**Product**
Bare frame, sold as a kit, for a five-inch FPV racing quadcopter.

**Who and why**
- A regional education authority buys by tender for colleges and youth racing clubs.
- Students fit the electronics, which come from other suppliers, so common mounting patterns matter.
- Classroom and bench work starts at delivery. Flight is released only after a vibration test of a sample.

**Volume and price**
- 1,000 kits a year.
- At most 45 USD a kit ex works. Arms are consumables and must be cheap to replace.

**Size and mass**
- Motor diagonal 225 mm; propellers up to 130 mm, clearing each other and the frame by 4 mm.
- Case space without propellers: 220 long, 240 wide, 60 mm high.
- Frame at most 180 g; take-off mass up to 850 g.

**Must accept**
- 2306 motors: foot up to 28 mm, M3 screws on 16 to 19 mm circles, 17 N thrust and 0.2 N m each.
- Boards on 30.5 mm (M3) or 20 mm (M2) squares, with 18 mm of height.
- Video transmitter on 20 mm (M2) or 25.5 mm (M1.6) squares.
- Flight camera 19 to 20 mm wide, two M2 screws a side, 7.2 mm apart; tilt adjustable over 40 degrees.
- 160 g action camera with standard two-finger hinge and M5 screw.
- 240 g battery.
- 18 x 18 mm receiver, 4 mm video antenna stem, two 3 mm antenna tubes.

**Use**
- Outdoors, with hard landings on grass and gravel.
- One arm changed with hand tools, boards left in place.

**Maker**
Small airframe shop with lathe, mill, routers, laser and printers for rigid plastics; outside moulders, die cutters, casters, sheet-metal shops, platers and fastener dealers.

**Design reasoning**

**What full throttle does to the frame**

Four motors at 17 N give 68 N. On an 850 g aircraft that is 80 m/s², about 8 g. The 240 g battery then presses with 19 N and the 160 g action camera with 13 N, so I size for 20 and 13 N. Each arm carries 17 N upward at its end and a motor reaction of 0.2 N m about the vertical. Crashes have no set load, so the answer there is soft pieces outside and arms that can be replaced.

**Where the rotors go**

A square layout with a 225 mm diagonal puts the motors 159 mm apart. With 130 mm propellers, only 14.5 mm is left each side of the centre line beside the front and rear motors. A 20 mm camera between two side frames needs about 17 mm. I set the motors 135 mm apart lengthwise and 180 mm across instead. The diagonal is still 225 mm, the body gets 25 mm a side, and the front and rear propellers clear each other by 5 mm.

**One bay high**

Stacking the transmitter above the flight boards would need a second bay of 20 mm and another 2.5 mm plate. The height would grow from 52 to about 75 mm, beyond the case. The transmitter therefore sits behind the boards, centred 52.5 mm aft of the middle. The battery lies on the top plate, the action camera ahead of it, and the receiver in a tray at the tail. Hexagonal aluminium posts hold the top plate 20 mm above the mid plate. The sides stay open for wiring.

**Arms that come out singly**

A one-piece bottom with four arms has fewer joints, but one broken arm scraps all of it. I use four separate arms, clamped between a lower and a mid plate, each 2.5 mm thick. All four have one outline; two lie turned over.

Each arm has one M3 screw from below, through a countersunk washer, into a nut pressed into the mid plate. A second hole takes the buyer's 30.5 mm stack screw. A single screw would let the arm swing, so the roots end in two flats that bear on a cross-shaped key. The key is 0.03 mm tight on each flat and pushes the arms outward, which takes up much of the play of the 3.1 mm holes.

To change an arm, the student takes out its arm screw and one stack screw, eases the other arm screws and draws the arm straight out.

**Which sheet, and how thick**

Carbon laminate is the stiff choice, about seven times as stiff as phenolic laminate. It also costs many times as much for the same area, and the plates and arms are most of this frame. At 45 USD a kit, with arms treated as consumables, I choose phenolic laminate. It doesn't conduct, so a chafed motor lead can't short through it, and it doesn't screen the antennas.

The arm is 5.5 mm thick. It leaves the mid plate about 77 mm from the motor. I check it at the clamp hole, 83 mm from the motor, as if the plates' edges gave no support. There 11.5 mm of width remains: 17 x 83 / (11.5 x 5.5² / 6) = 24 MPa, against roughly 100 MPa for the laminate. The motor's 0.2 N m adds 1 MPa. That is enough for a steady load, but the notch at the hole and fatigue aren't in the sum and have to be worked out.

Stiffness is the greater problem. With a mean width of 11 mm and 8 GPa, the motor rises 17 x 77³ / (3 x 8,000 x 153) = 2.1 mm. A 4 mm arm would rise 5.5 mm, so I don't go thinner.

The top plate is 2 mm thick. With 20 N midway between posts 59 mm apart, the moment is 295 N mm. Between the windows about 19 mm of width remains, which gives 23 MPa.

**Routing the flat pieces**

At 1,000 kits a year, routing needs no tooling and drills and cuts each plate in one set-up. It asks for round inside corners: the plates' windows have at least 1.2 mm, for a 2 mm cutter. Only the top plate's two tie slots, 1.8 mm wide, need a smaller one. The arms' shanks lie along the fibres. The key comes from the arms' sheet, so it is as thick as they are.

**Holding the flight camera**

Two cheeks, 28 mm high, stand on the lower plate and carry the front of the top plate. They are moulded in glass-filled nylon and symmetric about their middle plane, so one mould serves both sides. Brass thread inserts take the screws, and a peg at each end stops the cheek turning.

A silicone insert fills each cheek's window. The inserts' faces stand 18.6 mm apart, so a 19 to 20 mm camera squeezes them and is held by friction. Curved slots, 1.8 mm wide, grip the M2 screws over 65 degrees.

**Soft pieces that take the knocks**

Motor guards, nose bumper, action camera mount and tail mount are TPU. Our printers run rigid plastics only, and a rigid plastic would crack in these thin, stretched walls. The pieces are therefore injection moulded. I estimate that this costs about 4 USD a kit more than printing them in TPU would, which the cheap laminate has to pay for.

The guards are cups stretched over the motor pads, and the frame stands on them with its screws 1 mm clear of the floor. Their lips stay outside a 28.6 mm circle, so the motor sits on the arm alone. One pair of motor screws clamps the motor on the arm; the other pair pinches a 0.8 mm web and keeps the guard on.

The action camera's fingers go between three lugs, with a sunk seat for the M5 screw's head and a hexagon that holds its nut. The tail mount stretches over the rear posts, and the plates squeeze it from 20.2 to 20 mm.

**Bought parts and leads**

Posts, press nuts, washers, thread inserts and M3 screws are stock items. Screws that clamp only hard pieces get thread lock. Screws through TPU can't be drawn tight, so they have a nylon patch.

Motor leads run along the arms. Small holes in the mid plate take ties. Antenna leads gather in the tail mount and leave by a slit socket and two side tubes. The battery pad is self-adhesive EPDM, die cut with the top plate's windows.

**Building it**

Press nuts and short posts go on the mid plate first. It is then laid upside down on a pinned jig, and the arms, key and lower plate are stacked on it. The arm screws are tightened only when all four arms are seated. The long posts, cheeks with their inserts, and bumper follow, then the tail mount, top plate, camera mount, pad and guards.

**Check against the brief**

- Diagonal: met, 225 mm. Propeller clearance: 5 mm at rest at the closest place, between front and rear propellers. At full thrust the arms tip inward by 1.5 x 2.1 / 77 = 0.04 rad, which uses up the spare 1 mm if the propellers turn more than 21 mm above the arms. The 4 mm isn't shown, then, and may need stiffer arms.
- Case space: met, 193 x 215 x 52 mm.
- Mass: met on an estimate of 150 g; to be weighed.
- Motor (16 to 19 mm), board (30.5 and 20 mm) and transmitter (25.5 and 20 mm) patterns: met. Board height: met, 20 mm between the plates.
- Flight camera: width met; the slots give 65 degrees, but the clearance of the camera body, and of the screws' heads and washers in the windows, is to be tested over that range.
- Action camera, battery, receiver and antennas: the interfaces fit; grip under vibration is to be tested.
- Thrust and motor torque: the arm's static strength is met by calculation, 25 MPa against 100; if fatigue asks for more, the arm must be wider at the clamp hole. The clamp's plates and screws are to be tested.
- Arm change: possible with the boards in place; to be tried by students.
- Hard landings and outdoor use: to be tested.
- Price: not costed, so neither the 45 USD nor a cheap spare arm is shown; quotes are needed before the tender. Phenolic sheet, separate arms, one cheek mould and stock fasteners serve it.
- Vibration test: to be done, and this is the main weakness. I estimate that the arms ring at about 72 Hz, low enough to disturb the flight controller. The frame must not fly in this laminate unless it passes. If it fails, the same outlines can be cut from carbon laminate, at a higher price, which must first be costed against the 45 USD.
- The moulded TPU pieces have thick sections, which may show sinks. The camera mount's outer lugs and the guards' feet are to be reviewed with the moulder, and cored out if need be, before the moulds are cut.

design.py (build123d, millimetres) builds the pieces and their assembly, and ends with product, the parts list, where each made piece names the folder of its shop programs. Its other words: bodies: what moves as one, the first standing still; joins: how the copies of a body hold; order: each copy with the way it comes from, and how far; carries: the load of its use; yearly: how many are made in a year; spec: the ratings, loads, sizes and flows of such a product; drives: what moves each axis; tools: tool points with their payload.

FILE: design.py
"""225 mm five-inch FPV quadcopter frame, as it is sold: without motors, boards, cameras or battery.

x is forward, y is left, z is up; the origin is on the floor under the middle of the four motor seats.
Outlines are lists of corners (x, y, radius); a symmetric one gives its left half only.
"""
import math

from build123d import *


# Layers, from the floor up
GROUND_GAP = 1  # the frame stands on its four guards, with its screws and its bumper clear of the floor
WASHER_T, PLATE_T, ARM_T, TOP_T, PAD_T = 2, 2.5, 5.5, 2, 2
SHORT_POST = 20
LONG_POST = ARM_T + PLATE_T + SHORT_POST
LOWER_Z = GROUND_GAP + WASHER_T
ARM_Z = LOWER_Z + PLATE_T
MID_Z = ARM_Z + ARM_T
DECK_Z = MID_Z + PLATE_T
TOP_Z = DECK_Z + SHORT_POST
ROOF_Z = TOP_Z + TOP_T

# Holes for screws
M3, M3_CLOSE, M3_FREE, M3_MOULDED = 3, 3.1, 3.2, 3.4
M2_FREE, M1_6_FREE = 2.2, 1.8
SINK_D = 6.75  # takes the head of an ISO 10642 M3 screw

# Places, mirrored about the centre line
MOTOR_AT = (67.5, 90)  # 135 x 180: a diagonal of 225
CLAMP_AT = (20.3, 21.8)  # an arm's own screw; the buyer's stack screw is its second
REAR_POST_AT, MID_POST_AT, LONG_POST_AT = (-75.5, 16), (-30, 15), (29, 12)
CHEEK_X, CHEEK_Y = 65.5, 13.6  # the cheek's top screw; a 20 mm camera passes between the cheeks' bosses
NOSE_SCREW_AT = (74, CHEEK_Y)
LOWER_PEG_AT, UPPER_PEG_AT = (62, CHEEK_Y), (53, CHEEK_Y)
PEG_D, PEG_L, PEG_HOLE, PEG_LEAD = 2.3, 1.7, 2.5, 0.3
STACK, SMALL_STACK = 30.5, 20  # flight controller standards: 30.5 x 30.5 for M3, 20 x 20 for M2
STACK_ACCESS_D = 4.2  # passes the head of an M2 screw up to the mid plate
VIDEO_X, VIDEO_M2, VIDEO_M1_6 = -52.5, 20, 25.5  # video transmitter standards: 20 x 20 and 25.5 x 25.5
SIDE_TIE_AT, CENTRE_TIE_AT = (0, 18.2), (-18.5, 0)  # small holes to tie leads down

# Arm, about its motor seat with x outward
ARM_ANGLE = 55
SHAFT_HOLE_D, TIP_HOLE_D, TIP_HOLE_X = 8, 5.4, 12
MOTOR_CIRCLES = (16, 19)  # M3 bolt circles of 22xx and 23xx motors, "16 x 16" to "19 x 19"
MOTOR_SLOT_W = 3.1
MOTOR_PAD = [(20.7, 0, 6), (8.5, 11.2, 4), (1.5, 9.6, 12), (-8.4, 12.5, 4), (-17.5, 4.6, 15)]
SHANK = [(-72, 5.9, 70), (-89, 8.1, 20)]

# Key: a cross between the four roots
KEY_LONG, KEY_LONG_W = 30, 6
KEY_CROSS, KEY_CROSS_W = 24, 4
KEY_INNER_R, KEY_OUTER_R, KEY_LEAD = 1.7, 1, 0.5
KEY_GRIP = 0.03
ROOT_FLATS, ROOT_R = (17, 13), 2.5  # how far the root's two flats reach along x and y

# Lower plate
LOWER_NOSE = [(81.7, 0, 15), (79, 17, 3.5)]
LOWER_OUTLINE = [*LOWER_NOSE, (58.3, 17, 3), (55.5, 15.1, 4), (38.5, 15.1, 22), (22.5, 30.8, 6), (11.5, 20.2, 8), (3, 15.3, 8),
                 (-22, 30, 7), (-29, 20.5, 5), (-22.5, 9.5, 8), (-22.5, 0, 0)]
LOWER_FRONT_WINDOW = [(70.5, 0, 4), (67.5, 6.3, 2.5), (49, 0, 1.5)]
LOWER_REAR_WINDOW = [(27, 0, 2), (24.7, 4.5, 2), (20.5, 4.5, 2), (18.2, 0, 2)]
LOWER_SIDE_WINDOW = [(33.5, 4.3, 1.3), (47, 4.3, 2), (58, 9.7, 1.2), (36, 9.7, 2)]

# Mid plate
MID_OUTLINE = [(19.5, 0, 14), (25.5, 13, 10), (27.8, 24, 5), (19.5, 29.5, 6), (8, 22, 16), (-8, 22, 16), (-22.5, 29.7, 7),
               (-33.5, 16.8, 20), (-63.5, 16.8, 5), (-67.5, 19, 4), (-79, 19, 2.5), (-81.8, 8, 3), (-81.8, 4, 1.5), (-76, 0, 3)]
MID_FRONT_WINDOW = [(-23, 0, 1.5), (-27, 5.3, 2), (-33.5, 7.2, 1.5), (-37, 0, 2)]
MID_REAR_WINDOW = [(-50.5, 0, 1.3), (-67.7, 8.2, 1.5), (-71.5, 0, 4)]
MID_SIDE_WINDOW = [(-62.5, 12.1, 1.2), (-50.7, 12.1, 2), (-42.5, 2.6, 1.2)]
NUT_SEAT_D = 4.2

# Top plate and battery pad
TOP_NOSE = [(57.3, 0, 7), (64, 8.6, 5), (69.7, 9.6, 3.4), (69.7, 17, 3.5), (47, 17, 4), (42.5, 14.8, 6), (35, 14.8, 12)]
TOP_WAIST = [(15, 20.6, 12), (6, 18.3, 25), (-7, 18.3, 20), (-17, 22.3, 7)]
TOP_OUTLINE = [*TOP_NOSE, (25, 16.8, 12), *TOP_WAIST, (-37, 15.6, 15), (-65.5, 15.6, 4), (-69.5, 19.2, 4), (-79, 19.2, 3),
               (-79, 11.5, 5), (-67, 0, 5)]
PAD_OUTLINE = [(32, 0, 8), (24.6, 11.9, 3), (24.6, 16.7, 2), *TOP_WAIST, (-26, 18.8, 1), (-26.3, 11.3, 3), (-31.5, 11.3, 3),
               (-35.3, 15.4, 2), (-65, 15.4, 2), (-67.3, 5, 4), (-64.5, 0, 5)]
TOP_CENTRE_WINDOW = [(-16.5, 0, 1.3), (-25.5, 6.1, 2), (-40.5, 2.3, 1.5)]
TOP_SIDE_WINDOWS = [
    [(-64, 7.8, 1.3), (-58, 3.5, 3), (-46.5, 3.5, 6), (-33.5, 10, 1.2), (-62.5, 10, 1.3)],
    [(-23, 10.7, 2), (-11.5, 3.6, 6), (0.3, 3.6, 4), (8.8, 12.2, 1.2), (-7.5, 12.2, 18), (-16.3, 16, 2)],
    [(5.5, 3.8, 1.2), (25.7, 3.8, 1.2), (20.3, 13.5, 1.2)],
]
TIE_SLOT_AT, TIE_SLOT_L, TIE_SLOT_W, TIE_SLOT_ANGLE = (-73, 9.8), 4.4, 1.8, -40

# Posts, washers, press nuts and thread inserts, all bought
POST_AF, POST_END_D = 4.7, 4.6
POST_THREAD = 7
WASHER_D, WASHER_TOP_D, WASHER_RIM = 10, 7.6, 0.6
NUT_D, NUT_H = 5.6, 1.5  # broaching nut, type KF2-M3
NUT_SHANK_D, NUT_SHANK_L = 4.26, 1.5  # its knurl is 4.68 across and cuts into the seat; drawn smooth
HEAT_SET_D, HEAT_SET_L = 4, 4  # brass heat-set insert M3 x 4

# Camera cheek and insert: x from the top screw, heights from the lower plate
CHEEK_PROFILE = [(-17, 30, 0), (-17, 17.5, 9), (-5.5, -2, 0), (12, -2, 0), (12.8, 12.5, 9), (2.2, 30, 0)]
CHEEK_FACE, CHEEK_RAIL = 2.2, 2.7  # half thicknesses: of the frame, and of the rails at its foot and head
CHEEK_SECTION = [(CHEEK_RAIL, 0), (CHEEK_RAIL, 1), (CHEEK_FACE, 2.6), (CHEEK_FACE, 25), (CHEEK_RAIL, 27), (CHEEK_RAIL, LONG_POST)]
CHEEK_FLUTES = [(4.9, 4.4, 0.6, 4.5), (23.4, 2.6, 0.4, -4)]  # height, width, depth, and where it runs out
CHEEK_LAND, CHEEK_DRAFT, CHEEK_BEVEL = 1.4, 1.5, 35
BOSS_D = 7  # the rails swell round each thread insert, to leave it 1.5 of nylon
FOOT_BOSS_H, HEAD_BOSS_H, BOSS_RUN_OUT = 5.6, 4.3, 1.6
BOSS_HOLE_TIP, BOSS_HOLE_TIP_D = 0.8, 3  # each hole runs on past its boss, narrowing
CHEEK_WINDOW = [(-13.3, 20.7, 2.3), (-6.7, 8.8, 5), (10.6, 8.8, 2.7), (3, 20.7, 5)]
WINDOW_DRAFT = 3  # it leaves a crest at the parting, which bites into the insert
INSERT_LAP, INSERT_PLUG, INSERT_GRIP = 1.3, 3.9, 0.25
CAMERA_GAP = 18.6  # the domed flanges squeeze a camera 19 to 20 wide, which holds them home in the cheeks and keeps its tilt
INSERT_FLANGE_T = CHEEK_Y - CHEEK_FACE - CAMERA_GAP / 2
INSERT_EDGE_R, INSERT_LEAD = 1.7, 0.5
INSERT_SLOT_W = 1.8  # grips the shank of an M2 screw; its head bears on an M2 washer
TILT_AT, TILT_R, TILT_FROM, TILT_SWEEP = (0.5, 15.3), 3.6, 95, 65  # two opposite slots, for the two screws in each side of the camera

# Motor guard, about the motor seat: a soft cup that is stretched over the arm's pad
GUARD_FLOOR, GUARD_LIP, GUARD_GRIP, GUARD_LEAD = 2.4, 1.2, 0.15, 0.6
GUARD_RIM_H = 5.3  # the side rims stay below the arm's top, so that the motor's foot seats on the arm alone
GUARD_OUTLINE = [(24.3, 0, 8), (9, 12.7, 6), (0.8, 11.1, 9), (-9.3, 14.2, 5), (-16.8, 8, 3), (-16.8, 0, 0)]
GUARD_RIM_END = [(-10, 0, 0), (-10, 9.3, 0), (-14, 14, 0), (-20, 14, 0), (-20, 0, 0)]  # the rims end behind the pad's shoulders
GUARD_LIP_START = 9.7
GUARD_LIP_EDGE = [(16.8, 0, 3.5), (GUARD_LIP_START, 8.8, 0), (GUARD_LIP_START, 15, 0), (-20, 15, 0)]
MOTOR_SEAT_D = 28.6  # the lip keeps clear of the foot of a 2306 motor, 25 to 28 across
SKID_ROOT = [(23, 0, 8), (9, 10.2, 8), (-11, 11.5, 4), (-16.4, 7, 3), (-16.4, 0, 0)]  # the foot under the floor
SKID_SOLE = [(15, 0, 4), (7, 5.5, 5), (-11.5, 8.3, 3), (-15.7, 5, 2), (-15.7, 0, 0)]
# The motor's screw heads (ISO 4762 or ISO 7380 M3) lie sunk in the skid. One opposite pair passes through it and clamps
# the motor on the bare arm; the other pair pinches a thin web, which keeps the guard on
MOTOR_HEAD_W, GUARD_WEB = 6, 0.8

# Nose bumper
BUMPER_RIM_END, BUMPER_HEEL = 72.8, 68.5
BUMPER_OUTLINE = [(83.8, 0, 16), (81, 18.6, 5), (BUMPER_RIM_END, 18.6, 0), (BUMPER_HEEL, 15.5, 1), (BUMPER_HEEL, 0, 0)]

# Action camera mount, heights from the top plate; lugs to the GoPro standard: 3 mm fingers, M5 screw
MOUNT_BASE_T, MOUNT_LEDGE = 2, 0.3  # the top plate stands out all round the base
MOUNT_OUTLINE = [*TOP_NOSE, (25, 16.6, 3.4), (25, 11.9, 2), (32.5, 0, 8)]
HINGE_X, HINGE_Z, HINGE_D, LUG_R = 49.2, 10.4, 5.2, 6.5
LUG_T, FINGER_GAP = 3, 3.2
LUG_REAR_FOOT, LUG_FRONT_FOOT = 32.5, 62.3
LUG_CROWN = (160, 8)  # angles at which the round top runs into the rear and the front sweep
LUG_HALF_TOP, LUG_HALF_FOOT, LUG_FLARE_H = 9.8, 14.2, 11
HINGE_SINK_D, HINGE_SEAT_Y = 10.2, 7.5  # on the right, for the screw's head
TRAP_AF, TRAP_SEAT_Y, TRAP_DEPTH = 7.8, 6.7, 2.6  # on the left: an ISO 4032 or DIN 1587 M5 nut, 8 across flats, is pushed in and stays
TRAP_FLARE = 3.5  # beyond that depth the hexagon widens, and leads the nut in

# Tail mount: x from the rear posts, heights from the mid plate
TAIL_H = SHORT_POST + 0.2  # the plates squeeze it
SLEEVE_D, SLEEVE_BORE, SLEEVE_LEAD = 8, 4.9, 0.5  # stretched over the posts, which are 5.4 across their corners
SLEEVE_WINDOW, SLEEVE_WINDOW_Y = [(-2.3, 5.2), (4.5, 4), (4.5, 17.5), (-2.3, 12.6)], 1.2  # it opens the sleeve's outer side
TAIL_WALL = [(-4.5, 0, 0), (-4.5, 8, 3), (0, 13, 0), (-2.7, 18.6, 0), (-8.5, 10.7, 0), (-8.5, 0, 0)]
TRAY_W, TRAY_POCKET, TRAY_DEPTH, TRAY_SLOPE = 22, 18.6, 7, 27  # takes an 18 x 18 satellite receiver
TRAY_LIP_AT, TRAY_HEEL_AT, TRAY_ROOT_AT = (-33.6, 8.5), (-28.5, 0), (-8, 3.5)
TRAY_FACET = 1.1  # each side leans in so far at the heel, below a crease from the lip to the root
TRAY_GRIP, TRAY_RIB_D, TRAY_RIB_PITCH = 17.6, 1.6, 11  # eight round ribs, so far apart, grip the receiver
TRAY_HOLLOW, TRAY_HOLLOW_W = [(-26, 0), (-26, 2.3), (-8.5, 11.2), (-8.5, 0)], 16  # cores it out from below
TUNNEL, TUNNEL_END = [(4.5, 0), (4.5, 2), (0, 6.5), (-4.5, 2), (-4.5, 0)], -11  # way for the leads
TRAY_LEAD_X, TRAY_LEAD_D = -21, 4  # for the receiver's lead
LEAD_BAY_AT, LEAD_BAY = (-10, 0, 15), (10, 14.5, 5)  # where the antenna leads gather
SOCKET_AT, SOCKET_SLOPE, SOCKET_L = (-4, 19), 28, 13.6
SOCKET_D, SOCKET_BORE, SOCKET_SLIT, SOCKET_LIP_D, SOCKET_LIP_L = 7.4, 3.6, 2.2, 9, 1.6  # grips a 4 mm antenna stem
HOOD_L, HOOD_WALL = 7.5, 1.4
HOOD_MOUTH, HOOD_NECK = [(7.5, -5), (7.5, 1), (2.8, 7.2)], [(5.4, -5), (5.4, 0.5), (2.2, 4.4)]
TUBE_END, TUBE_WAY, TUBE_L, TUBE_D, TUBE_BORE = (-11.3, 12, 22.2), (-0.35, 0.65, 0.68), 10, 6.8, 2.8  # grips a 3 mm or 1/8 inch antenna tube
TUBE_DEPTH, ANTENNA_LEAD = 12, 0.5  # each bore opens into the lead bay


def mirrored(half):
    """The whole of an outline that is symmetric about the centre line."""
    half = [c for c in half if c[1] or c[2]]
    return half + [(x, -y, r) for x, y, r in reversed(half) if y]


def flipped(corners):
    return [(x, -y, r) for x, y, r in reversed(corners)]


def pair(*places):
    return [(x, side * y) for x, y in places for side in (1, -1)]


def four(place):
    return pair(place, (-place[0], place[1]))


def shape(corners):
    """The face inside an outline of rounded corners."""
    with BuildSketch(mode=Mode.PRIVATE) as sketch:
        with BuildLine():
            FilletPolyline([c[:2] for c in corners], radius=[c[2] for c in corners], close=True)
        make_face()
    face = sketch.sketch.face()
    return face if face.normal_at().Z > 0 else -face


def grown(face, by):
    return Face(face.outer_wire().offset_2d(by))


def on_arm(x, y):
    """A place of the frame as the front left arm has it."""
    place = Vector(x - MOTOR_AT[0], y - MOTOR_AT[1]).rotate(Axis.Z, -ARM_ANGLE)
    return place.X, place.Y


def arm_shape():
    flat_x, flat_y = KEY_CROSS_W / 2 - KEY_GRIP, KEY_LONG_W / 2 - KEY_GRIP
    root = [(*on_arm(flat_x, ROOT_FLATS[1]), 1), (*on_arm(flat_x, flat_y), ROOT_R), (*on_arm(ROOT_FLATS[0], flat_y), 1)]
    return shape(MOTOR_PAD + SHANK + root + flipped(MOTOR_PAD[1:] + SHANK))


def motor_slots(width, count=4):
    with BuildSketch(mode=Mode.PRIVATE) as slots:
        with PolarLocations(sum(MOTOR_CIRCLES) / 4, count, start_angle=45):
            SlotCenterToCenter((MOTOR_CIRCLES[1] - MOTOR_CIRCLES[0]) / 2, width)
    return slots.sketch


def top_windows():
    return [shape(mirrored(TOP_CENTRE_WINDOW)), *[shape(w) for side in TOP_SIDE_WINDOWS for w in (side, flipped(side))]]


def make_arm():
    with BuildPart() as arm:
        with BuildSketch():
            add(arm_shape())
            add(motor_slots(MOTOR_SLOT_W), mode=Mode.SUBTRACT)
        extrude(amount=ARM_T)
        Hole(SHAFT_HOLE_D / 2)
        with Locations((TIP_HOLE_X, 0)):
            Hole(TIP_HOLE_D / 2)
        with Locations(on_arm(*CLAMP_AT), on_arm(STACK / 2, STACK / 2)):
            Hole(M3_CLOSE / 2)
        with Locations(on_arm(SMALL_STACK / 2, SMALL_STACK / 2)):
            Hole(STACK_ACCESS_D / 2)
    return arm.part


def make_arm_key():
    long_x, long_y, cross_x, cross_y = KEY_LONG / 2, KEY_LONG_W / 2, KEY_CROSS_W / 2, KEY_CROSS / 2
    front = [(long_x, long_y, KEY_OUTER_R), (cross_x, long_y, KEY_INNER_R), (cross_x, cross_y, KEY_OUTER_R)]
    with BuildPart() as key:
        with BuildSketch():
            add(shape(mirrored(front + [(-x, y, r) for x, y, r in reversed(front)])))
        extrude(amount=ARM_T)
        chamfer(key.faces().sort_by(Axis.Z)[-1].edges(), KEY_LEAD)
    return key.part


def make_lower_plate():
    with BuildPart() as plate:
        with BuildSketch():
            add(shape(mirrored(LOWER_OUTLINE)))
            for window in mirrored(LOWER_FRONT_WINDOW), mirrored(LOWER_REAR_WINDOW), LOWER_SIDE_WINDOW, flipped(LOWER_SIDE_WINDOW):
                add(shape(window), mode=Mode.SUBTRACT)
        extrude(amount=PLATE_T)
        with Locations(*four(CLAMP_AT), *four((STACK / 2, STACK / 2))):
            Hole(M3_CLOSE / 2)
        with Locations(*pair(LONG_POST_AT, NOSE_SCREW_AT)):
            Hole(M3_FREE / 2)
        with Locations(*pair(LOWER_PEG_AT)):
            Hole(PEG_HOLE / 2)
        with GridLocations(SMALL_STACK, SMALL_STACK, 2, 2):
            Hole(STACK_ACCESS_D / 2)
    return plate.part


def make_mid_plate():
    with BuildPart() as plate:
        with BuildSketch():
            add(shape(mirrored(MID_OUTLINE)))
            for window in mirrored(MID_FRONT_WINDOW), mirrored(MID_REAR_WINDOW), MID_SIDE_WINDOW, flipped(MID_SIDE_WINDOW):
                add(shape(window), mode=Mode.SUBTRACT)
        extrude(amount=PLATE_T)
        with Locations(*four(CLAMP_AT)):
            Hole(NUT_SEAT_D / 2)
        with Locations(*pair(REAR_POST_AT, MID_POST_AT)):
            Hole(M3_FREE / 2)
        with GridLocations(STACK, STACK, 2, 2):
            Hole(M3_CLOSE / 2)
        with GridLocations(SMALL_STACK, SMALL_STACK, 2, 2):
            Hole(M2_FREE / 2)
        with Locations((VIDEO_X, 0)):
            with GridLocations(VIDEO_M2, VIDEO_M2, 2, 2):
                Hole(M2_FREE / 2)
            with GridLocations(VIDEO_M1_6, VIDEO_M1_6, 2, 2):
                Hole(M1_6_FREE / 2)
        with Locations(*pair(SIDE_TIE_AT), CENTRE_TIE_AT):
            Hole(M1_6_FREE / 2)
    return plate.part


def make_top_plate():
    with BuildPart() as plate:
        with BuildSketch():
            add(shape(mirrored(TOP_OUTLINE)))
            add(top_windows(), mode=Mode.SUBTRACT)
            for side in 1, -1:
                with Locations((TIE_SLOT_AT[0], side * TIE_SLOT_AT[1])):
                    SlotOverall(TIE_SLOT_L, TIE_SLOT_W, rotation=side * TIE_SLOT_ANGLE, mode=Mode.SUBTRACT)
        extrude(amount=TOP_T)
        with Locations(*pair(REAR_POST_AT, MID_POST_AT, LONG_POST_AT, (CHEEK_X, CHEEK_Y))):
            Hole(M3_FREE / 2)
        with Locations(*pair(UPPER_PEG_AT)):
            Hole(PEG_HOLE / 2)
    return plate.part


def make_battery_pad():
    with BuildPart() as pad:
        with BuildSketch():
            add(shape(mirrored(PAD_OUTLINE)))
            add(top_windows(), mode=Mode.SUBTRACT)
        extrude(amount=PAD_T)
    return pad.part


def post(length):
    with BuildPart() as pillar:
        Cylinder(POST_END_D / 2 + 1, length, align=(Align.CENTER, Align.CENTER, Align.MIN))
        chamfer(pillar.edges().filter_by(GeomType.CIRCLE), 1)  # turned ends, which break the hexagon's corners
        with BuildSketch():
            RegularPolygon(POST_AF / 2, 6, major_radius=False)
        extrude(amount=length, mode=Mode.INTERSECT)
        with Locations((0, 0, POST_THREAD / 2), (0, 0, length - POST_THREAD / 2)):
            Cylinder(M3 / 2, POST_THREAD, mode=Mode.SUBTRACT)
    return pillar.part


def make_short_post():
    return post(SHORT_POST)


def make_long_post():
    return post(LONG_POST)


def make_cone_washer():
    sink = (SINK_D - M3_FREE) / 2
    with BuildPart() as washer:
        with BuildSketch(Plane.XZ):
            Polygon((M3_FREE / 2, 0), (WASHER_D / 2, 0), (WASHER_D / 2, WASHER_RIM), (WASHER_TOP_D / 2, WASHER_T),
                    (SINK_D / 2, WASHER_T), (M3_FREE / 2, WASHER_T - sink), align=None)
        revolve(axis=Axis.Z)
    return washer.part


def cheek_bosses():
    """The mouth of each thread insert's hole, with z into the cheek, and the height of its boss."""
    return [(Plane((NOSE_SCREW_AT[0] - CHEEK_X, 0, 0), x_dir=(1, 0, 0), z_dir=(0, 0, 1)), FOOT_BOSS_H),
            (Plane((0, 0, LONG_POST), x_dir=(1, 0, 0), z_dir=(0, 0, -1)), HEAD_BOSS_H)]


def make_camera_cheek():
    """Symmetric about its middle plane, the parting, so that one moulding serves both sides."""
    with BuildPart() as cheek:
        with BuildSketch(Plane.XZ):
            add(shape(CHEEK_PROFILE))
        extrude(amount=CHEEK_LAND, taper=CHEEK_DRAFT)
        extrude(cheek.faces().sort_by(Axis.Y)[0], amount=CHEEK_LAND, taper=CHEEK_BEVEL)
        with BuildSketch(Plane.YZ):
            Polygon(*[(-half, z) for half, z in reversed(CHEEK_SECTION)], (1, 0), (1, LONG_POST), align=None)
        extrude(amount=LONG_POST, both=True, mode=Mode.INTERSECT)
        for height, width, depth, end in CHEEK_FLUTES:
            for below, across, short in (0, width, 0), (depth, 0.4, width / 2):
                with BuildSketch(Plane.XZ.offset(CHEEK_FACE - below)):
                    with Locations((end - short, height)):
                        Rectangle(LONG_POST, across, align=(Align.MAX, Align.CENTER))
            loft(mode=Mode.SUBTRACT)
        with BuildSketch(Plane.XZ):
            add(shape(CHEEK_WINDOW))
        extrude(amount=CHEEK_RAIL, taper=-WINDOW_DRAFT, mode=Mode.SUBTRACT)
        mirror(about=Plane.XZ)
        with Locations((LOWER_PEG_AT[0] - CHEEK_X, 0, -PEG_L), (UPPER_PEG_AT[0] - CHEEK_X, 0, LONG_POST)):
            Cylinder(PEG_D / 2, PEG_L, align=(Align.CENTER, Align.CENTER, Align.MIN))
        ends = cheek.faces().filter_by(Axis.Z).sort_by(Axis.Z)
        chamfer(ends[0].edges() + ends[-1].edges(), PEG_LEAD)
        for mouth, height in cheek_bosses():
            for d, end_d, run_out, mode in (BOSS_D, 2 * CHEEK_FACE - 0.2, BOSS_RUN_OUT, Mode.ADD), (HEAT_SET_D, BOSS_HOLE_TIP_D, BOSS_HOLE_TIP, Mode.SUBTRACT):
                with BuildSketch(mouth.location * Plane.XZ.location):
                    Polygon((0, 0), (d / 2, 0), (d / 2, height), (end_d / 2, height + run_out), (0, height + run_out), align=None)
                revolve(axis=Axis(mouth.origin, mouth.z_dir), mode=mode)
    return cheek.part


def camera_insert(side):
    """The flange's back lies on y = 0, and the plug stands out toward that side."""
    window = shape(CHEEK_WINDOW)
    with BuildPart() as insert:
        with BuildSketch(Plane.XZ):
            add(grown(window, INSERT_LAP))
        extrude(amount=INSERT_FLANGE_T, dir=(0, -1, 0))
        fillet(insert.faces().sort_by(Axis.Y)[0].edges(), INSERT_EDGE_R)
        with BuildSketch(Plane.XZ):
            add(grown(window, INSERT_GRIP))
        extrude(amount=INSERT_PLUG, dir=(0, 1, 0))
        chamfer(insert.faces().sort_by(Axis.Y)[-1].edges(), INSERT_LEAD)
        with BuildSketch(Plane.XZ):
            for start in TILT_FROM, TILT_FROM + 180:
                with BuildLine(mode=Mode.PRIVATE) as way:
                    CenterArc(TILT_AT, TILT_R, start, TILT_SWEEP)
                SlotArc(way.edge(), INSERT_SLOT_W)
        extrude(amount=INSERT_PLUG, both=True, mode=Mode.SUBTRACT)
        if side < 0:
            mirror(about=Plane.XZ, mode=Mode.REPLACE)
    return insert.part


def make_left_insert():
    return camera_insert(1)


def make_right_insert():
    return camera_insert(-1)


def make_motor_guard():
    """The arm lies on z = 0."""
    pocket, top = grown(arm_shape(), -GUARD_GRIP), ARM_T + GUARD_LIP
    with BuildPart(mode=Mode.PRIVATE) as rim_lead:
        for z, face in (GUARD_RIM_H - GUARD_LEAD, pocket), (GUARD_RIM_H, grown(pocket, GUARD_LEAD)):
            with BuildSketch(Plane.XY.offset(z)):
                add(face)
        loft(ruled=True)
        split(bisect_by=Plane.YZ.offset(GUARD_LIP_START), keep=Keep.BOTTOM)
    with BuildPart() as guard:
        with BuildSketch(Plane.XY.offset(-GUARD_FLOOR)):
            add(shape(mirrored(GUARD_OUTLINE)))
        extrude(amount=GUARD_FLOOR + top)
        with BuildSketch(Plane.XY.offset(GUARD_RIM_H)):
            add(shape(mirrored(GUARD_LIP_EDGE)))
            Circle(MOTOR_SEAT_D / 2)
        extrude(amount=ARM_T, mode=Mode.SUBTRACT)  # leaves the lip over the arm's tip
        lip = guard.faces().sort_by(Axis.Z)[-1]
        chamfer([edge for edge in lip.edges() if (edge @ 0.5).X > GUARD_LIP_START + 0.1 and lip.is_inside(edge @ 0.5 + Vector(0.1, 0))], GUARD_LEAD)
        add(rim_lead.part, mode=Mode.SUBTRACT)
        with BuildSketch():
            add(pocket)
            add(shape(mirrored(GUARD_RIM_END)))
        extrude(amount=ARM_T, mode=Mode.SUBTRACT)
        for z, corners in (-GUARD_FLOOR, SKID_ROOT), (-ARM_Z, SKID_SOLE):
            with BuildSketch(Plane.XY.offset(z)):
                add(shape(mirrored(corners)))
        loft(ruled=True)
        with BuildSketch(Plane.XY.offset(-GUARD_WEB)):
            add(motor_slots(MOTOR_HEAD_W))
        extrude(amount=-ARM_Z, mode=Mode.SUBTRACT)
        with BuildSketch():
            add(motor_slots(M3_MOULDED))
            add(motor_slots(MOTOR_HEAD_W, count=2))
        extrude(amount=-GUARD_WEB, mode=Mode.SUBTRACT)
    return guard.part


def make_nose_bumper():
    with BuildPart() as bumper:
        with BuildSketch():
            add(shape(mirrored(BUMPER_OUTLINE)))
        extrude(amount=WASHER_T + PLATE_T)
        with BuildSketch(Plane.XY.offset(WASHER_T)):
            add(shape(mirrored(LOWER_OUTLINE)))
            with Locations((BUMPER_RIM_END, 0)):
                Rectangle(10, 40, align=(Align.MAX, Align.CENTER))
        extrude(amount=PLATE_T, mode=Mode.SUBTRACT)
        with Locations(Rotation(180, 0, 0)):
            with Locations(*pair(NOSE_SCREW_AT)):
                CounterSinkHole(M3_MOULDED / 2, SINK_D / 2, counter_sink_angle=90)
    return bumper.part


def make_action_camera_mount():
    top, reach, base = HINGE_Z + LUG_R, LUG_HALF_FOOT + 1, grown(shape(mirrored(MOUNT_OUTLINE)), -MOUNT_LEDGE)
    rear, front = [Vector(HINGE_X, HINGE_Z) + Vector(LUG_R, 0).rotate(Axis.Z, angle) for angle in LUG_CROWN]
    with BuildPart(mode=Mode.PRIVATE) as lugs:
        with BuildSketch(Plane.XZ):
            with BuildLine():
                crown = ThreePointArc(rear, (HINGE_X, top), front)
                TangentArc(front, (LUG_FRONT_FOOT, MOUNT_BASE_T), tangent=crown % 1)
                TangentArc(rear, (LUG_REAR_FOOT, MOUNT_BASE_T), tangent=-(crown % 0))
                Line((LUG_REAR_FOOT, MOUNT_BASE_T), (LUG_FRONT_FOOT, MOUNT_BASE_T))
            make_face()
        extrude(amount=reach, both=True)
        with BuildSketch(Plane.YZ):
            with BuildLine():
                Polyline((LUG_HALF_FOOT, MOUNT_BASE_T), (LUG_HALF_FOOT, 0), (0, 0), (0, top + 1), (LUG_HALF_TOP, top + 1),
                         (LUG_HALF_TOP, MOUNT_BASE_T + LUG_FLARE_H))
                TangentArc((LUG_HALF_TOP, MOUNT_BASE_T + LUG_FLARE_H), (LUG_HALF_FOOT, MOUNT_BASE_T), tangent=(0, -1))
            make_face()
            mirror(about=Plane.YZ)
        extrude(amount=CHEEK_X, mode=Mode.INTERSECT)
        with Locations(*pair((HINGE_X, (LUG_T + FINGER_GAP) / 2))):
            Box(CHEEK_X, FINGER_GAP, 2 * top + 2, mode=Mode.SUBTRACT)
        with BuildSketch():
            add(base)
        extrude(amount=top + 1, mode=Mode.INTERSECT)
    with BuildPart() as mount:
        with BuildSketch():
            add(base)
        extrude(amount=MOUNT_BASE_T)
        add(lugs.part)
        with Locations(*pair(LONG_POST_AT, (CHEEK_X, CHEEK_Y))):
            Hole(M3_MOULDED / 2)
        with Locations(Location((HINGE_X, 0, HINGE_Z), (90, 0, 0))):
            Hole(HINGE_D / 2)
        with BuildSketch(Plane((HINGE_X, -HINGE_SEAT_Y, HINGE_Z), z_dir=(0, -1, 0))):
            Circle(HINGE_SINK_D / 2)
        extrude(amount=reach, mode=Mode.SUBTRACT)
        for y, across in (TRAP_SEAT_Y, TRAP_AF), (TRAP_SEAT_Y + TRAP_DEPTH, TRAP_AF), (reach, TRAP_AF + TRAP_FLARE):
            with BuildSketch(Plane((HINGE_X, y, HINGE_Z), x_dir=(0, 0, 1), z_dir=(0, 1, 0))):
                RegularPolygon(across / 2, 6, major_radius=False)
        loft(ruled=True, mode=Mode.SUBTRACT)
    return mount.part


def tail_planes():
    """The tray's mouth from its lip, the socket's root, and the mouths of the two tubes."""
    tray = Plane((TRAY_LIP_AT[0], 0, TRAY_LIP_AT[1]), x_dir=(1, 0, 0), z_dir=(0, 0, 1)).rotated((0, -TRAY_SLOPE, 0))
    socket = Plane((SOCKET_AT[0], 0, SOCKET_AT[1]), x_dir=(0, -1, 0), z_dir=Vector(-1, 0, 0).rotate(Axis.Y, SOCKET_SLOPE))
    tubes = [Plane(Vector(TUBE_END[0], side * TUBE_END[1], TUBE_END[2]), z_dir=(TUBE_WAY[0], side * TUBE_WAY[1], TUBE_WAY[2]))
             for side in (1, -1)]
    return tray, socket, tubes


def hood(half, wall=0):
    return [(y - wall, z - math.copysign(wall, z)) for y, z in half] + [(wall - y, z - math.copysign(wall, z)) for y, z in reversed(half)]


def hood_room():
    """The inside of the hood, and the bay under it where the antenna leads gather."""
    socket = tail_planes()[1]
    with BuildPart(mode=Mode.PRIVATE) as room:
        with BuildSketch(socket.offset(-2)):
            Polygon(*hood(HOOD_MOUTH, HOOD_WALL), align=None)
        with BuildSketch(socket.offset(HOOD_L - 2)):
            Polygon(*hood(HOOD_NECK, HOOD_WALL), align=None)
        loft()
        with Locations(LEAD_BAY_AT):
            Box(*LEAD_BAY, align=(Align.MIN, Align.CENTER, Align.CENTER))
    return room.part


def make_tail_mount(drilled=True):
    post_y, (lip_x, lip_z), (tray, socket, tubes) = REAR_POST_AT[1], TRAY_LIP_AT, tail_planes()
    tray_top_x = lip_x + (TAIL_H - lip_z) / math.tan(math.radians(TRAY_SLOPE))
    lip, heel, root = [Vector(x, TRAY_W / 2 - lean, z) for (x, z), lean in ((TRAY_LIP_AT, 0), (TRAY_HEEL_AT, TRAY_FACET), (TRAY_ROOT_AT, 0))]
    facet = Plane(lip, z_dir=(root - lip).cross(heel - lip))
    with BuildPart(mode=Mode.PRIVATE) as box:
        with BuildSketch(Plane.XZ):
            Polygon(TRAY_HEEL_AT, TRAY_ROOT_AT, (TRAY_ROOT_AT[0], TAIL_H), (tray_top_x, TAIL_H), TRAY_LIP_AT, align=None)
        extrude(amount=-TRAY_W / 2)
        split(bisect_by=facet, keep=Keep.BOTTOM)
        mirror(about=Plane.XZ)
    with BuildPart(mode=Mode.PRIVATE) as rib:
        Cylinder(TRAY_RIB_D / 2, TRAY_DEPTH - 0.3, align=(Align.CENTER, Align.CENTER, Align.MIN))
        chamfer(rib.edges().sort_by(Axis.Z)[-1], 0.6)
    with BuildPart() as tail:
        with BuildSketch():
            add(shape(mirrored(TAIL_WALL)))
            with Locations(*pair((0, post_y))):
                Circle(SLEEVE_D / 2)
        extrude(amount=TAIL_H)
        add(box.part)
        with BuildSketch(tray):
            with Locations((TRAY_W / 2, 0)):
                RectangleRounded(TRAY_POCKET, TRAY_POCKET, 0.6)
        extrude(amount=-TRAY_DEPTH, mode=Mode.SUBTRACT)
        with Locations(tray.location * Pos(TRAY_W / 2, 0, -TRAY_DEPTH)):
            with PolarLocations((TRAY_GRIP + TRAY_RIB_D) / 2, 4):
                with GridLocations(0, TRAY_RIB_PITCH, 1, 2):
                    add(rib.part)
        with BuildSketch(Plane.XZ):
            Polygon(*TRAY_HOLLOW, align=None)
        extrude(amount=TRAY_HOLLOW_W / 2, both=True, mode=Mode.SUBTRACT)
        with Locations((TRAY_LEAD_X, 0, lip_z + 1)):
            Hole(TRAY_LEAD_D / 2, lip_z)

        # Video antenna socket: a hood over the plug, a neck and a lip, slit so that the lead drops in
        with BuildSketch(socket):
            Polygon(*hood(HOOD_MOUTH), align=None)
        with BuildSketch(socket.offset(HOOD_L)):
            Polygon(*hood(HOOD_NECK), align=None)
        loft()
        with BuildSketch(socket):
            Circle(SOCKET_D / 2)
        extrude(amount=SOCKET_L)
        with BuildSketch(socket.offset(SOCKET_L - 2 * SOCKET_LIP_L)):
            Circle(SOCKET_D / 2 - 0.1)
        with BuildSketch(socket.offset(SOCKET_L - SOCKET_LIP_L / 2)):
            Circle(SOCKET_LIP_D / 2)
        with BuildSketch(socket.offset(SOCKET_L)):
            Circle(SOCKET_LIP_D / 2)
        loft(ruled=True)
        for tube in tubes:
            with BuildSketch(tube):
                Circle(TUBE_D / 2)
            extrude(amount=-TUBE_L)
        add(hood_room(), mode=Mode.SUBTRACT)
        with BuildSketch(socket):
            Rectangle(SOCKET_SLIT, SOCKET_LIP_D, align=(Align.CENTER, Align.MIN))
        extrude(amount=SOCKET_L, mode=Mode.SUBTRACT)
        with Locations(socket.offset(SOCKET_L)):
            CounterSinkHole(SOCKET_BORE / 2, SOCKET_BORE / 2 + ANTENNA_LEAD, SOCKET_L, 60)
        if drilled:
            with Locations(*tubes):
                CounterSinkHole(TUBE_BORE / 2, TUBE_BORE / 2 + ANTENNA_LEAD, TUBE_DEPTH, 90)

        with Locations(Rotation(180, 0, 0)):
            with Locations(*pair((0, post_y))):
                CounterSinkHole(SLEEVE_BORE / 2, SLEEVE_BORE / 2 + SLEEVE_LEAD, TAIL_H, 60)
        for side in 1, -1:
            with BuildSketch(Plane.XZ.offset(-side * (post_y + SLEEVE_WINDOW_Y))):
                Polygon(*SLEEVE_WINDOW, align=None)
            extrude(amount=SLEEVE_D, dir=(0, side, 0), mode=Mode.SUBTRACT)
        with BuildSketch(Plane.YZ):
            Polygon(*TUNNEL, align=None)
        extrude(amount=TUNNEL_END, mode=Mode.SUBTRACT)
    return tail.part


def make_press_nut():
    with BuildPart() as nut:
        Cylinder(NUT_D / 2, NUT_H, align=(Align.CENTER, Align.CENTER, Align.MIN))
        chamfer(nut.edges().sort_by(Axis.Z)[-1], 0.25)
        Cylinder(NUT_SHANK_D / 2, NUT_SHANK_L, align=(Align.CENTER, Align.CENTER, Align.MAX))
        Hole(M3 / 2)
    return nut.part


def make_thread_insert():
    with BuildPart() as insert:
        Cylinder(HEAT_SET_D / 2, HEAT_SET_L, align=(Align.CENTER, Align.CENTER, Align.MAX))
        Hole(M3 / 2)
    return insert.part


def hexagon_socket(top, depth):
    with BuildPart(mode=Mode.PRIVATE) as socket:
        with BuildSketch(Plane.XY.offset(top)):
            RegularPolygon(1, 6, major_radius=False)
        extrude(amount=-depth)
    return socket.part


def make_button_screw(length):
    """ISO 7380 M3."""
    with BuildPart() as screw:
        with BuildSketch(Plane.XZ):
            with BuildLine():
                Polyline((1.3, 1.65), (0, 1.65), (0, -length), (1.15, -length), (M3 / 2, 0.35 - length), (M3 / 2, 0), (2.85, 0), (2.85, 0.3))
                RadiusArc((2.85, 0.3), (1.3, 1.65), -3.3)
            make_face()
        revolve(axis=Axis.Z)
        add(hexagon_socket(1.65, 1.2), mode=Mode.SUBTRACT)
    return screw.part


def make_countersunk_screw(length):
    """ISO 10642 M3."""
    with BuildPart() as screw:
        with BuildSketch(Plane.XZ):
            Polygon((0, 0), (0, -length), (1.2, -length), (M3 / 2, 0.3 - length), (M3 / 2, -1.86), (3.36, 0), align=None)
        revolve(axis=Axis.Z)
        add(hexagon_socket(0, 1.2), mode=Mode.SUBTRACT)
    return screw.part


def upright(places, z):
    return [Location((x, y, z)) for x, y in places]


def from_below(places, z):
    return [Location((x, y, z), (180, 0, 0)) for x, y in places]


if __name__ == "__main__":
    arm, guard, cheek, washer, nut = make_arm(), make_motor_guard(), make_camera_cheek(), make_cone_washer(), make_press_nut()
    short_post, long_post, thread_insert = make_short_post(), make_long_post(), make_thread_insert()
    button_6, button_8 = make_button_screw(6), make_button_screw(8)
    sunk_10, sunk_14 = make_countersunk_screw(10), make_countersunk_screw(14)

    # Front left, front right, rear left, rear right; the front right and the rear left arm lie turned over
    seats = [Location((x, y, ARM_Z), (0, 0, angle)) for (x, y), angle in zip(four(MOTOR_AT), (ARM_ANGLE, -ARM_ANGLE, 180 - ARM_ANGLE, ARM_ANGLE - 180))]
    face_up, turned_over = Location(), Location((0, 0, ARM_T), (180, 0, 0))
    rear_posts = pair(REAR_POST_AT, MID_POST_AT)

    assembly = Compound(children=[
        Location((0, 0, LOWER_Z)) * make_lower_plate(),  # Lower plate-1
        Location((0, 0, ARM_Z)) * make_arm_key(),  # Arm key-1
        *[seat * way * arm for seat, way in zip(seats, (face_up, turned_over, turned_over, face_up))],  # Arm
        Location((0, 0, MID_Z)) * make_mid_plate(),  # Mid plate-1
        *[place * nut for place in upright(four(CLAMP_AT), DECK_Z)],  # Press nut
        *[place * washer for place in from_below(four(CLAMP_AT), LOWER_Z)],  # Cone washer
        *[place * sunk_14 for place in from_below(four(CLAMP_AT), GROUND_GAP)],  # Arm screw, thread lock
        *[place * short_post for place in upright(rear_posts, DECK_Z)],  # Short post
        *[place * long_post for place in upright(pair(LONG_POST_AT), ARM_Z)],  # Long post
        *[place * button_8 for place in from_below(rear_posts, MID_Z) + from_below(pair(LONG_POST_AT), LOWER_Z)],  # Post screw, thread lock
        *[place * cheek for place in upright(pair((CHEEK_X, CHEEK_Y)), ARM_Z)],  # Camera cheek
        *[place * thread_insert for place in from_below(pair(NOSE_SCREW_AT), ARM_Z) + upright(pair((CHEEK_X, CHEEK_Y)), TOP_Z)],  # Thread insert
        Location((CHEEK_X, CHEEK_Y - CHEEK_FACE, ARM_Z)) * make_left_insert(),  # Left insert-1
        Location((CHEEK_X, CHEEK_FACE - CHEEK_Y, ARM_Z)) * make_right_insert(),  # Right insert-1
        Location((0, 0, GROUND_GAP)) * make_nose_bumper(),  # Nose bumper-1
        *[place * sunk_10 for place in from_below(pair(NOSE_SCREW_AT), GROUND_GAP)],  # Nose screw, nylon patch
        Location((REAR_POST_AT[0], 0, DECK_Z)) * make_tail_mount(),  # Tail mount-1
        Location((0, 0, TOP_Z)) * make_top_plate(),  # Top plate-1
        *[place * button_6 for place in upright(rear_posts, ROOF_Z)],  # Top screw, thread lock
        Location((0, 0, ROOF_Z)) * make_action_camera_mount(),  # Action camera mount-1
        *[place * button_8 for place in upright(pair(LONG_POST_AT, (CHEEK_X, CHEEK_Y)), ROOF_Z + MOUNT_BASE_T)],  # Mount screw, nylon patch
        Location((0, 0, ROOF_Z)) * make_battery_pad(),  # Battery pad-1
        *[seat * guard for seat in seats],  # Motor guard
    ])


def copies(name, *numbers):
    return [f"{name}-{n}" for n in numbers]


def post_threads(length):
    return [{"male": False, "d": M3, "pitch": 0.5, "from": [0, 0, mouth], "to": [0, 0, end]} for mouth, end in ((0, POST_THREAD), (length, length - POST_THREAD))]


THRUST = 17  # newtons, the peak of one 2306 motor
UP, DOWN, ALL_FOUR = [0, 0, 1], [0, 0, -1], (1, 2, 3, 4)
CARBON = {"material": "phenolic laminate", "finish": "#45454d plastic"}
SOFT = {"material": "TPU", "finish": "#2c2c33 plastic"}  # 95 Shore A; moulded, since the shop's printer takes no TPU
ANODISED = {"material": "aluminium 6061-T6", "finish": "black anodised"}

product = {
    "name": "225 mm FPV quadcopter frame",
    "yearly": 1000,
    "pieces": {
        "Lower plate": {"folder": "lower_plate", **CARBON},
        "Mid plate": {"folder": "mid_plate", **CARBON},
        "Top plate": {"folder": "top_plate", **CARBON},
        "Arm": {"folder": "arm", **CARBON},
        "Arm key": {"folder": "arm_key", **CARBON},
        "Camera cheek": {"folder": "camera_cheek", "material": "PA6-GF30", "finish": "#33333c plastic"},
        "Left insert": {"folder": "left_insert", "material": "silicone", "finish": "#e01820 plastic"},
        "Right insert": {"folder": "right_insert", "material": "silicone", "finish": "#e01820 plastic"},
        "Battery pad": {"folder": "battery_pad", "material": "rubber EPDM", "finish": "#4c4c54 rubber"},
        "Motor guard": {"folder": "motor_guard", **SOFT},
        "Nose bumper": {"folder": "nose_bumper", **SOFT},
        "Action camera mount": {"folder": "action_camera_mount", **SOFT},
        "Tail mount": {"folder": "tail_mount", **SOFT},
        "Short post": {"bought": f"hexagon standoff M3 x {SHORT_POST:g}, female-female, {POST_AF} across flats, aluminium", **ANODISED,
                       "grams": 0.8, "threads": post_threads(SHORT_POST)},
        "Long post": {"bought": f"hexagon standoff M3 x {LONG_POST:g}, female-female, {POST_AF} across flats, aluminium", **ANODISED,
                      "grams": 1.2, "threads": post_threads(LONG_POST)},
        "Cone washer": {"bought": f"countersunk washer M3, {WASHER_D} x {WASHER_T}, aluminium", **ANODISED, "grams": 0.2},
        "Thread insert": {"bought": f"INSERT M3x{HEAT_SET_L}", "finish": "brass"},
        "Press nut": {"bought": "knurled broaching press nut M3, type KF2", "material": "steel", "finish": "zinc steel", "grams": 0.3,
                      "threads": [{"male": False, "d": M3, "pitch": 0.5, "from": [0, 0, NUT_H], "to": [0, 0, -NUT_SHANK_L]}]},
        # The motors shake every screw, so each is locked
        "Arm screw, thread lock": {"bought": "ISO10642 M3x14", "finish": "zinc steel"},  # 0.8 N m, once all four arms are seated
        "Post screw, thread lock": {"bought": "ISO7380 M3x8", "finish": "zinc steel"},  # 0.6 N m
        "Top screw, thread lock": {"bought": "ISO7380 M3x6", "finish": "zinc steel"},  # 0.6 N m
        # These pass through soft pieces and can't be drawn tight: a patch on the thread locks them, in brass or aluminium
        "Nose screw, nylon patch": {"bought": "ISO10642 M3x10", "finish": "zinc steel"},  # 0.2 N m over the patch's drag
        "Mount screw, nylon patch": {"bought": "ISO7380 M3x8", "finish": "zinc steel"},  # 0.2 N m over the patch's drag
    },
    "bodies": {"frame": []},
    "drives": [],  # the kit has no joint, motor or electric part: the buyer fits them
    "joins": [
        *[[nut, "Mid plate-1", "press"] for nut in copies("Press nut", *ALL_FOUR)],
        ["Left insert-1", "Camera cheek-1", "press"],
        ["Right insert-1", "Camera cheek-2", "press"],
        ["Battery pad-1", "Top plate-1", "glue"],  # self-adhesive
        *[[f"Thread insert-{n}", f"Camera cheek-{2 - n % 2}", "press"] for n in ALL_FOUR],  # with a hot tip
        *[["Tail mount-1", rear_post, "press"] for rear_post in copies("Short post", 1, 2)],
        *[[f"Motor guard-{n}", f"Arm-{n}", "snap"] for n in ALL_FOUR],  # the lip over the tip, the rims behind the shoulders
    ],
    "order": [
        {"put": ["Mid plate-1"]},
        {"put": copies("Press nut", *ALL_FOUR), "from": UP, "travel": 5},
        {"put": copies("Short post", *ALL_FOUR), "from": UP, "travel": 5},
        {"put": copies("Post screw, thread lock", *ALL_FOUR), "from": DOWN, "travel": 12},
        # The core is stacked upside down on a jig, with four pins through the 30.5 mm stack holes and a rest and pin at each motor seat:
        # two pins place each arm, four each plate, the roots place the key, and the screws come straight down with their washers on
        *[{"put": [arm], "from": DOWN, "travel": 10} for arm in copies("Arm", *ALL_FOUR)],
        {"put": ["Arm key-1"], "from": DOWN, "travel": 10},
        {"put": ["Lower plate-1"], "from": DOWN, "travel": 10},
        *[step for n in ALL_FOUR for step in (
            {"group": f"arm screw {n}", "steps": [{"put": [f"Arm screw, thread lock-{n}"]}, {"put": [f"Cone washer-{n}"], "from": UP, "travel": 15}]},
            {"put": [f"@arm screw {n}"], "from": DOWN, "travel": 18})],
        {"put": copies("Long post", 1, 2), "from": UP, "travel": 32},
        {"put": copies("Post screw, thread lock", 5, 6), "from": DOWN, "travel": 12},
        *[step for n, hand, inward in ((1, "Left", -1), (2, "Right", 1)) for step in (
            {"group": f"cheek {n}", "steps": [
                {"put": [f"Camera cheek-{n}"]},
                {"put": [f"Thread insert-{n}"], "from": DOWN, "travel": 6},
                {"put": [f"Thread insert-{n + 2}"], "from": UP, "travel": 6},
                {"put": [f"{hand} insert-1"], "from": [0, inward, 0], "travel": 6}]},
            {"put": [f"@cheek {n}"], "from": UP, "travel": 32})],
        {"put": ["Nose bumper-1"], "from": DOWN, "travel": 8},
        {"put": copies("Nose screw, nylon patch", 1, 2), "from": DOWN, "travel": 14},
        {"put": ["Tail mount-1"], "from": UP, "travel": 25},
        {"put": ["Top plate-1"], "from": UP, "travel": 15},
        {"put": copies("Top screw, thread lock", *ALL_FOUR), "from": UP, "travel": 10},
        {"put": ["Action camera mount-1"], "from": UP, "travel": 10},
        {"put": copies("Mount screw, nylon patch", *ALL_FOUR), "from": UP, "travel": 25},
        {"put": ["Battery pad-1"], "from": UP, "travel": 20},
        {"put": copies("Motor guard", *ALL_FOUR), "from": DOWN, "travel": 15},
    ],
    "tools": [
        {"on": "Battery pad-1", "at": [-10, 0, ROOF_Z + PAD_T], "payload_kg": 0.24},  # six-cell pack
        {"on": "Action camera mount-1", "at": [HINGE_X, 0, ROOF_Z + HINGE_Z], "payload_kg": 0.16},
    ],
    "carries": [{"on": ["Battery pad-1"], "newtons": 20}, {"on": ["Action camera mount-1"], "newtons": 13}],  # pack and camera at full thrust, 8 g
    "spec": {
        "grams": 150,
        "size": [193, 215, 52],
        "use": "outdoor",
        "loads": [{"on": f"Arm-{n}", "newtons": THRUST, "way": UP, "at": [x, y, MID_Z]} for n, (x, y) in zip(ALL_FOUR, four(MOTOR_AT))],
        "mates": [["Mid plate-1", f"holes {STACK}"], ["Mid plate-1", f"holes {SMALL_STACK}"], ["Mid plate-1", f"holes {VIDEO_M1_6}"]],
    },
}
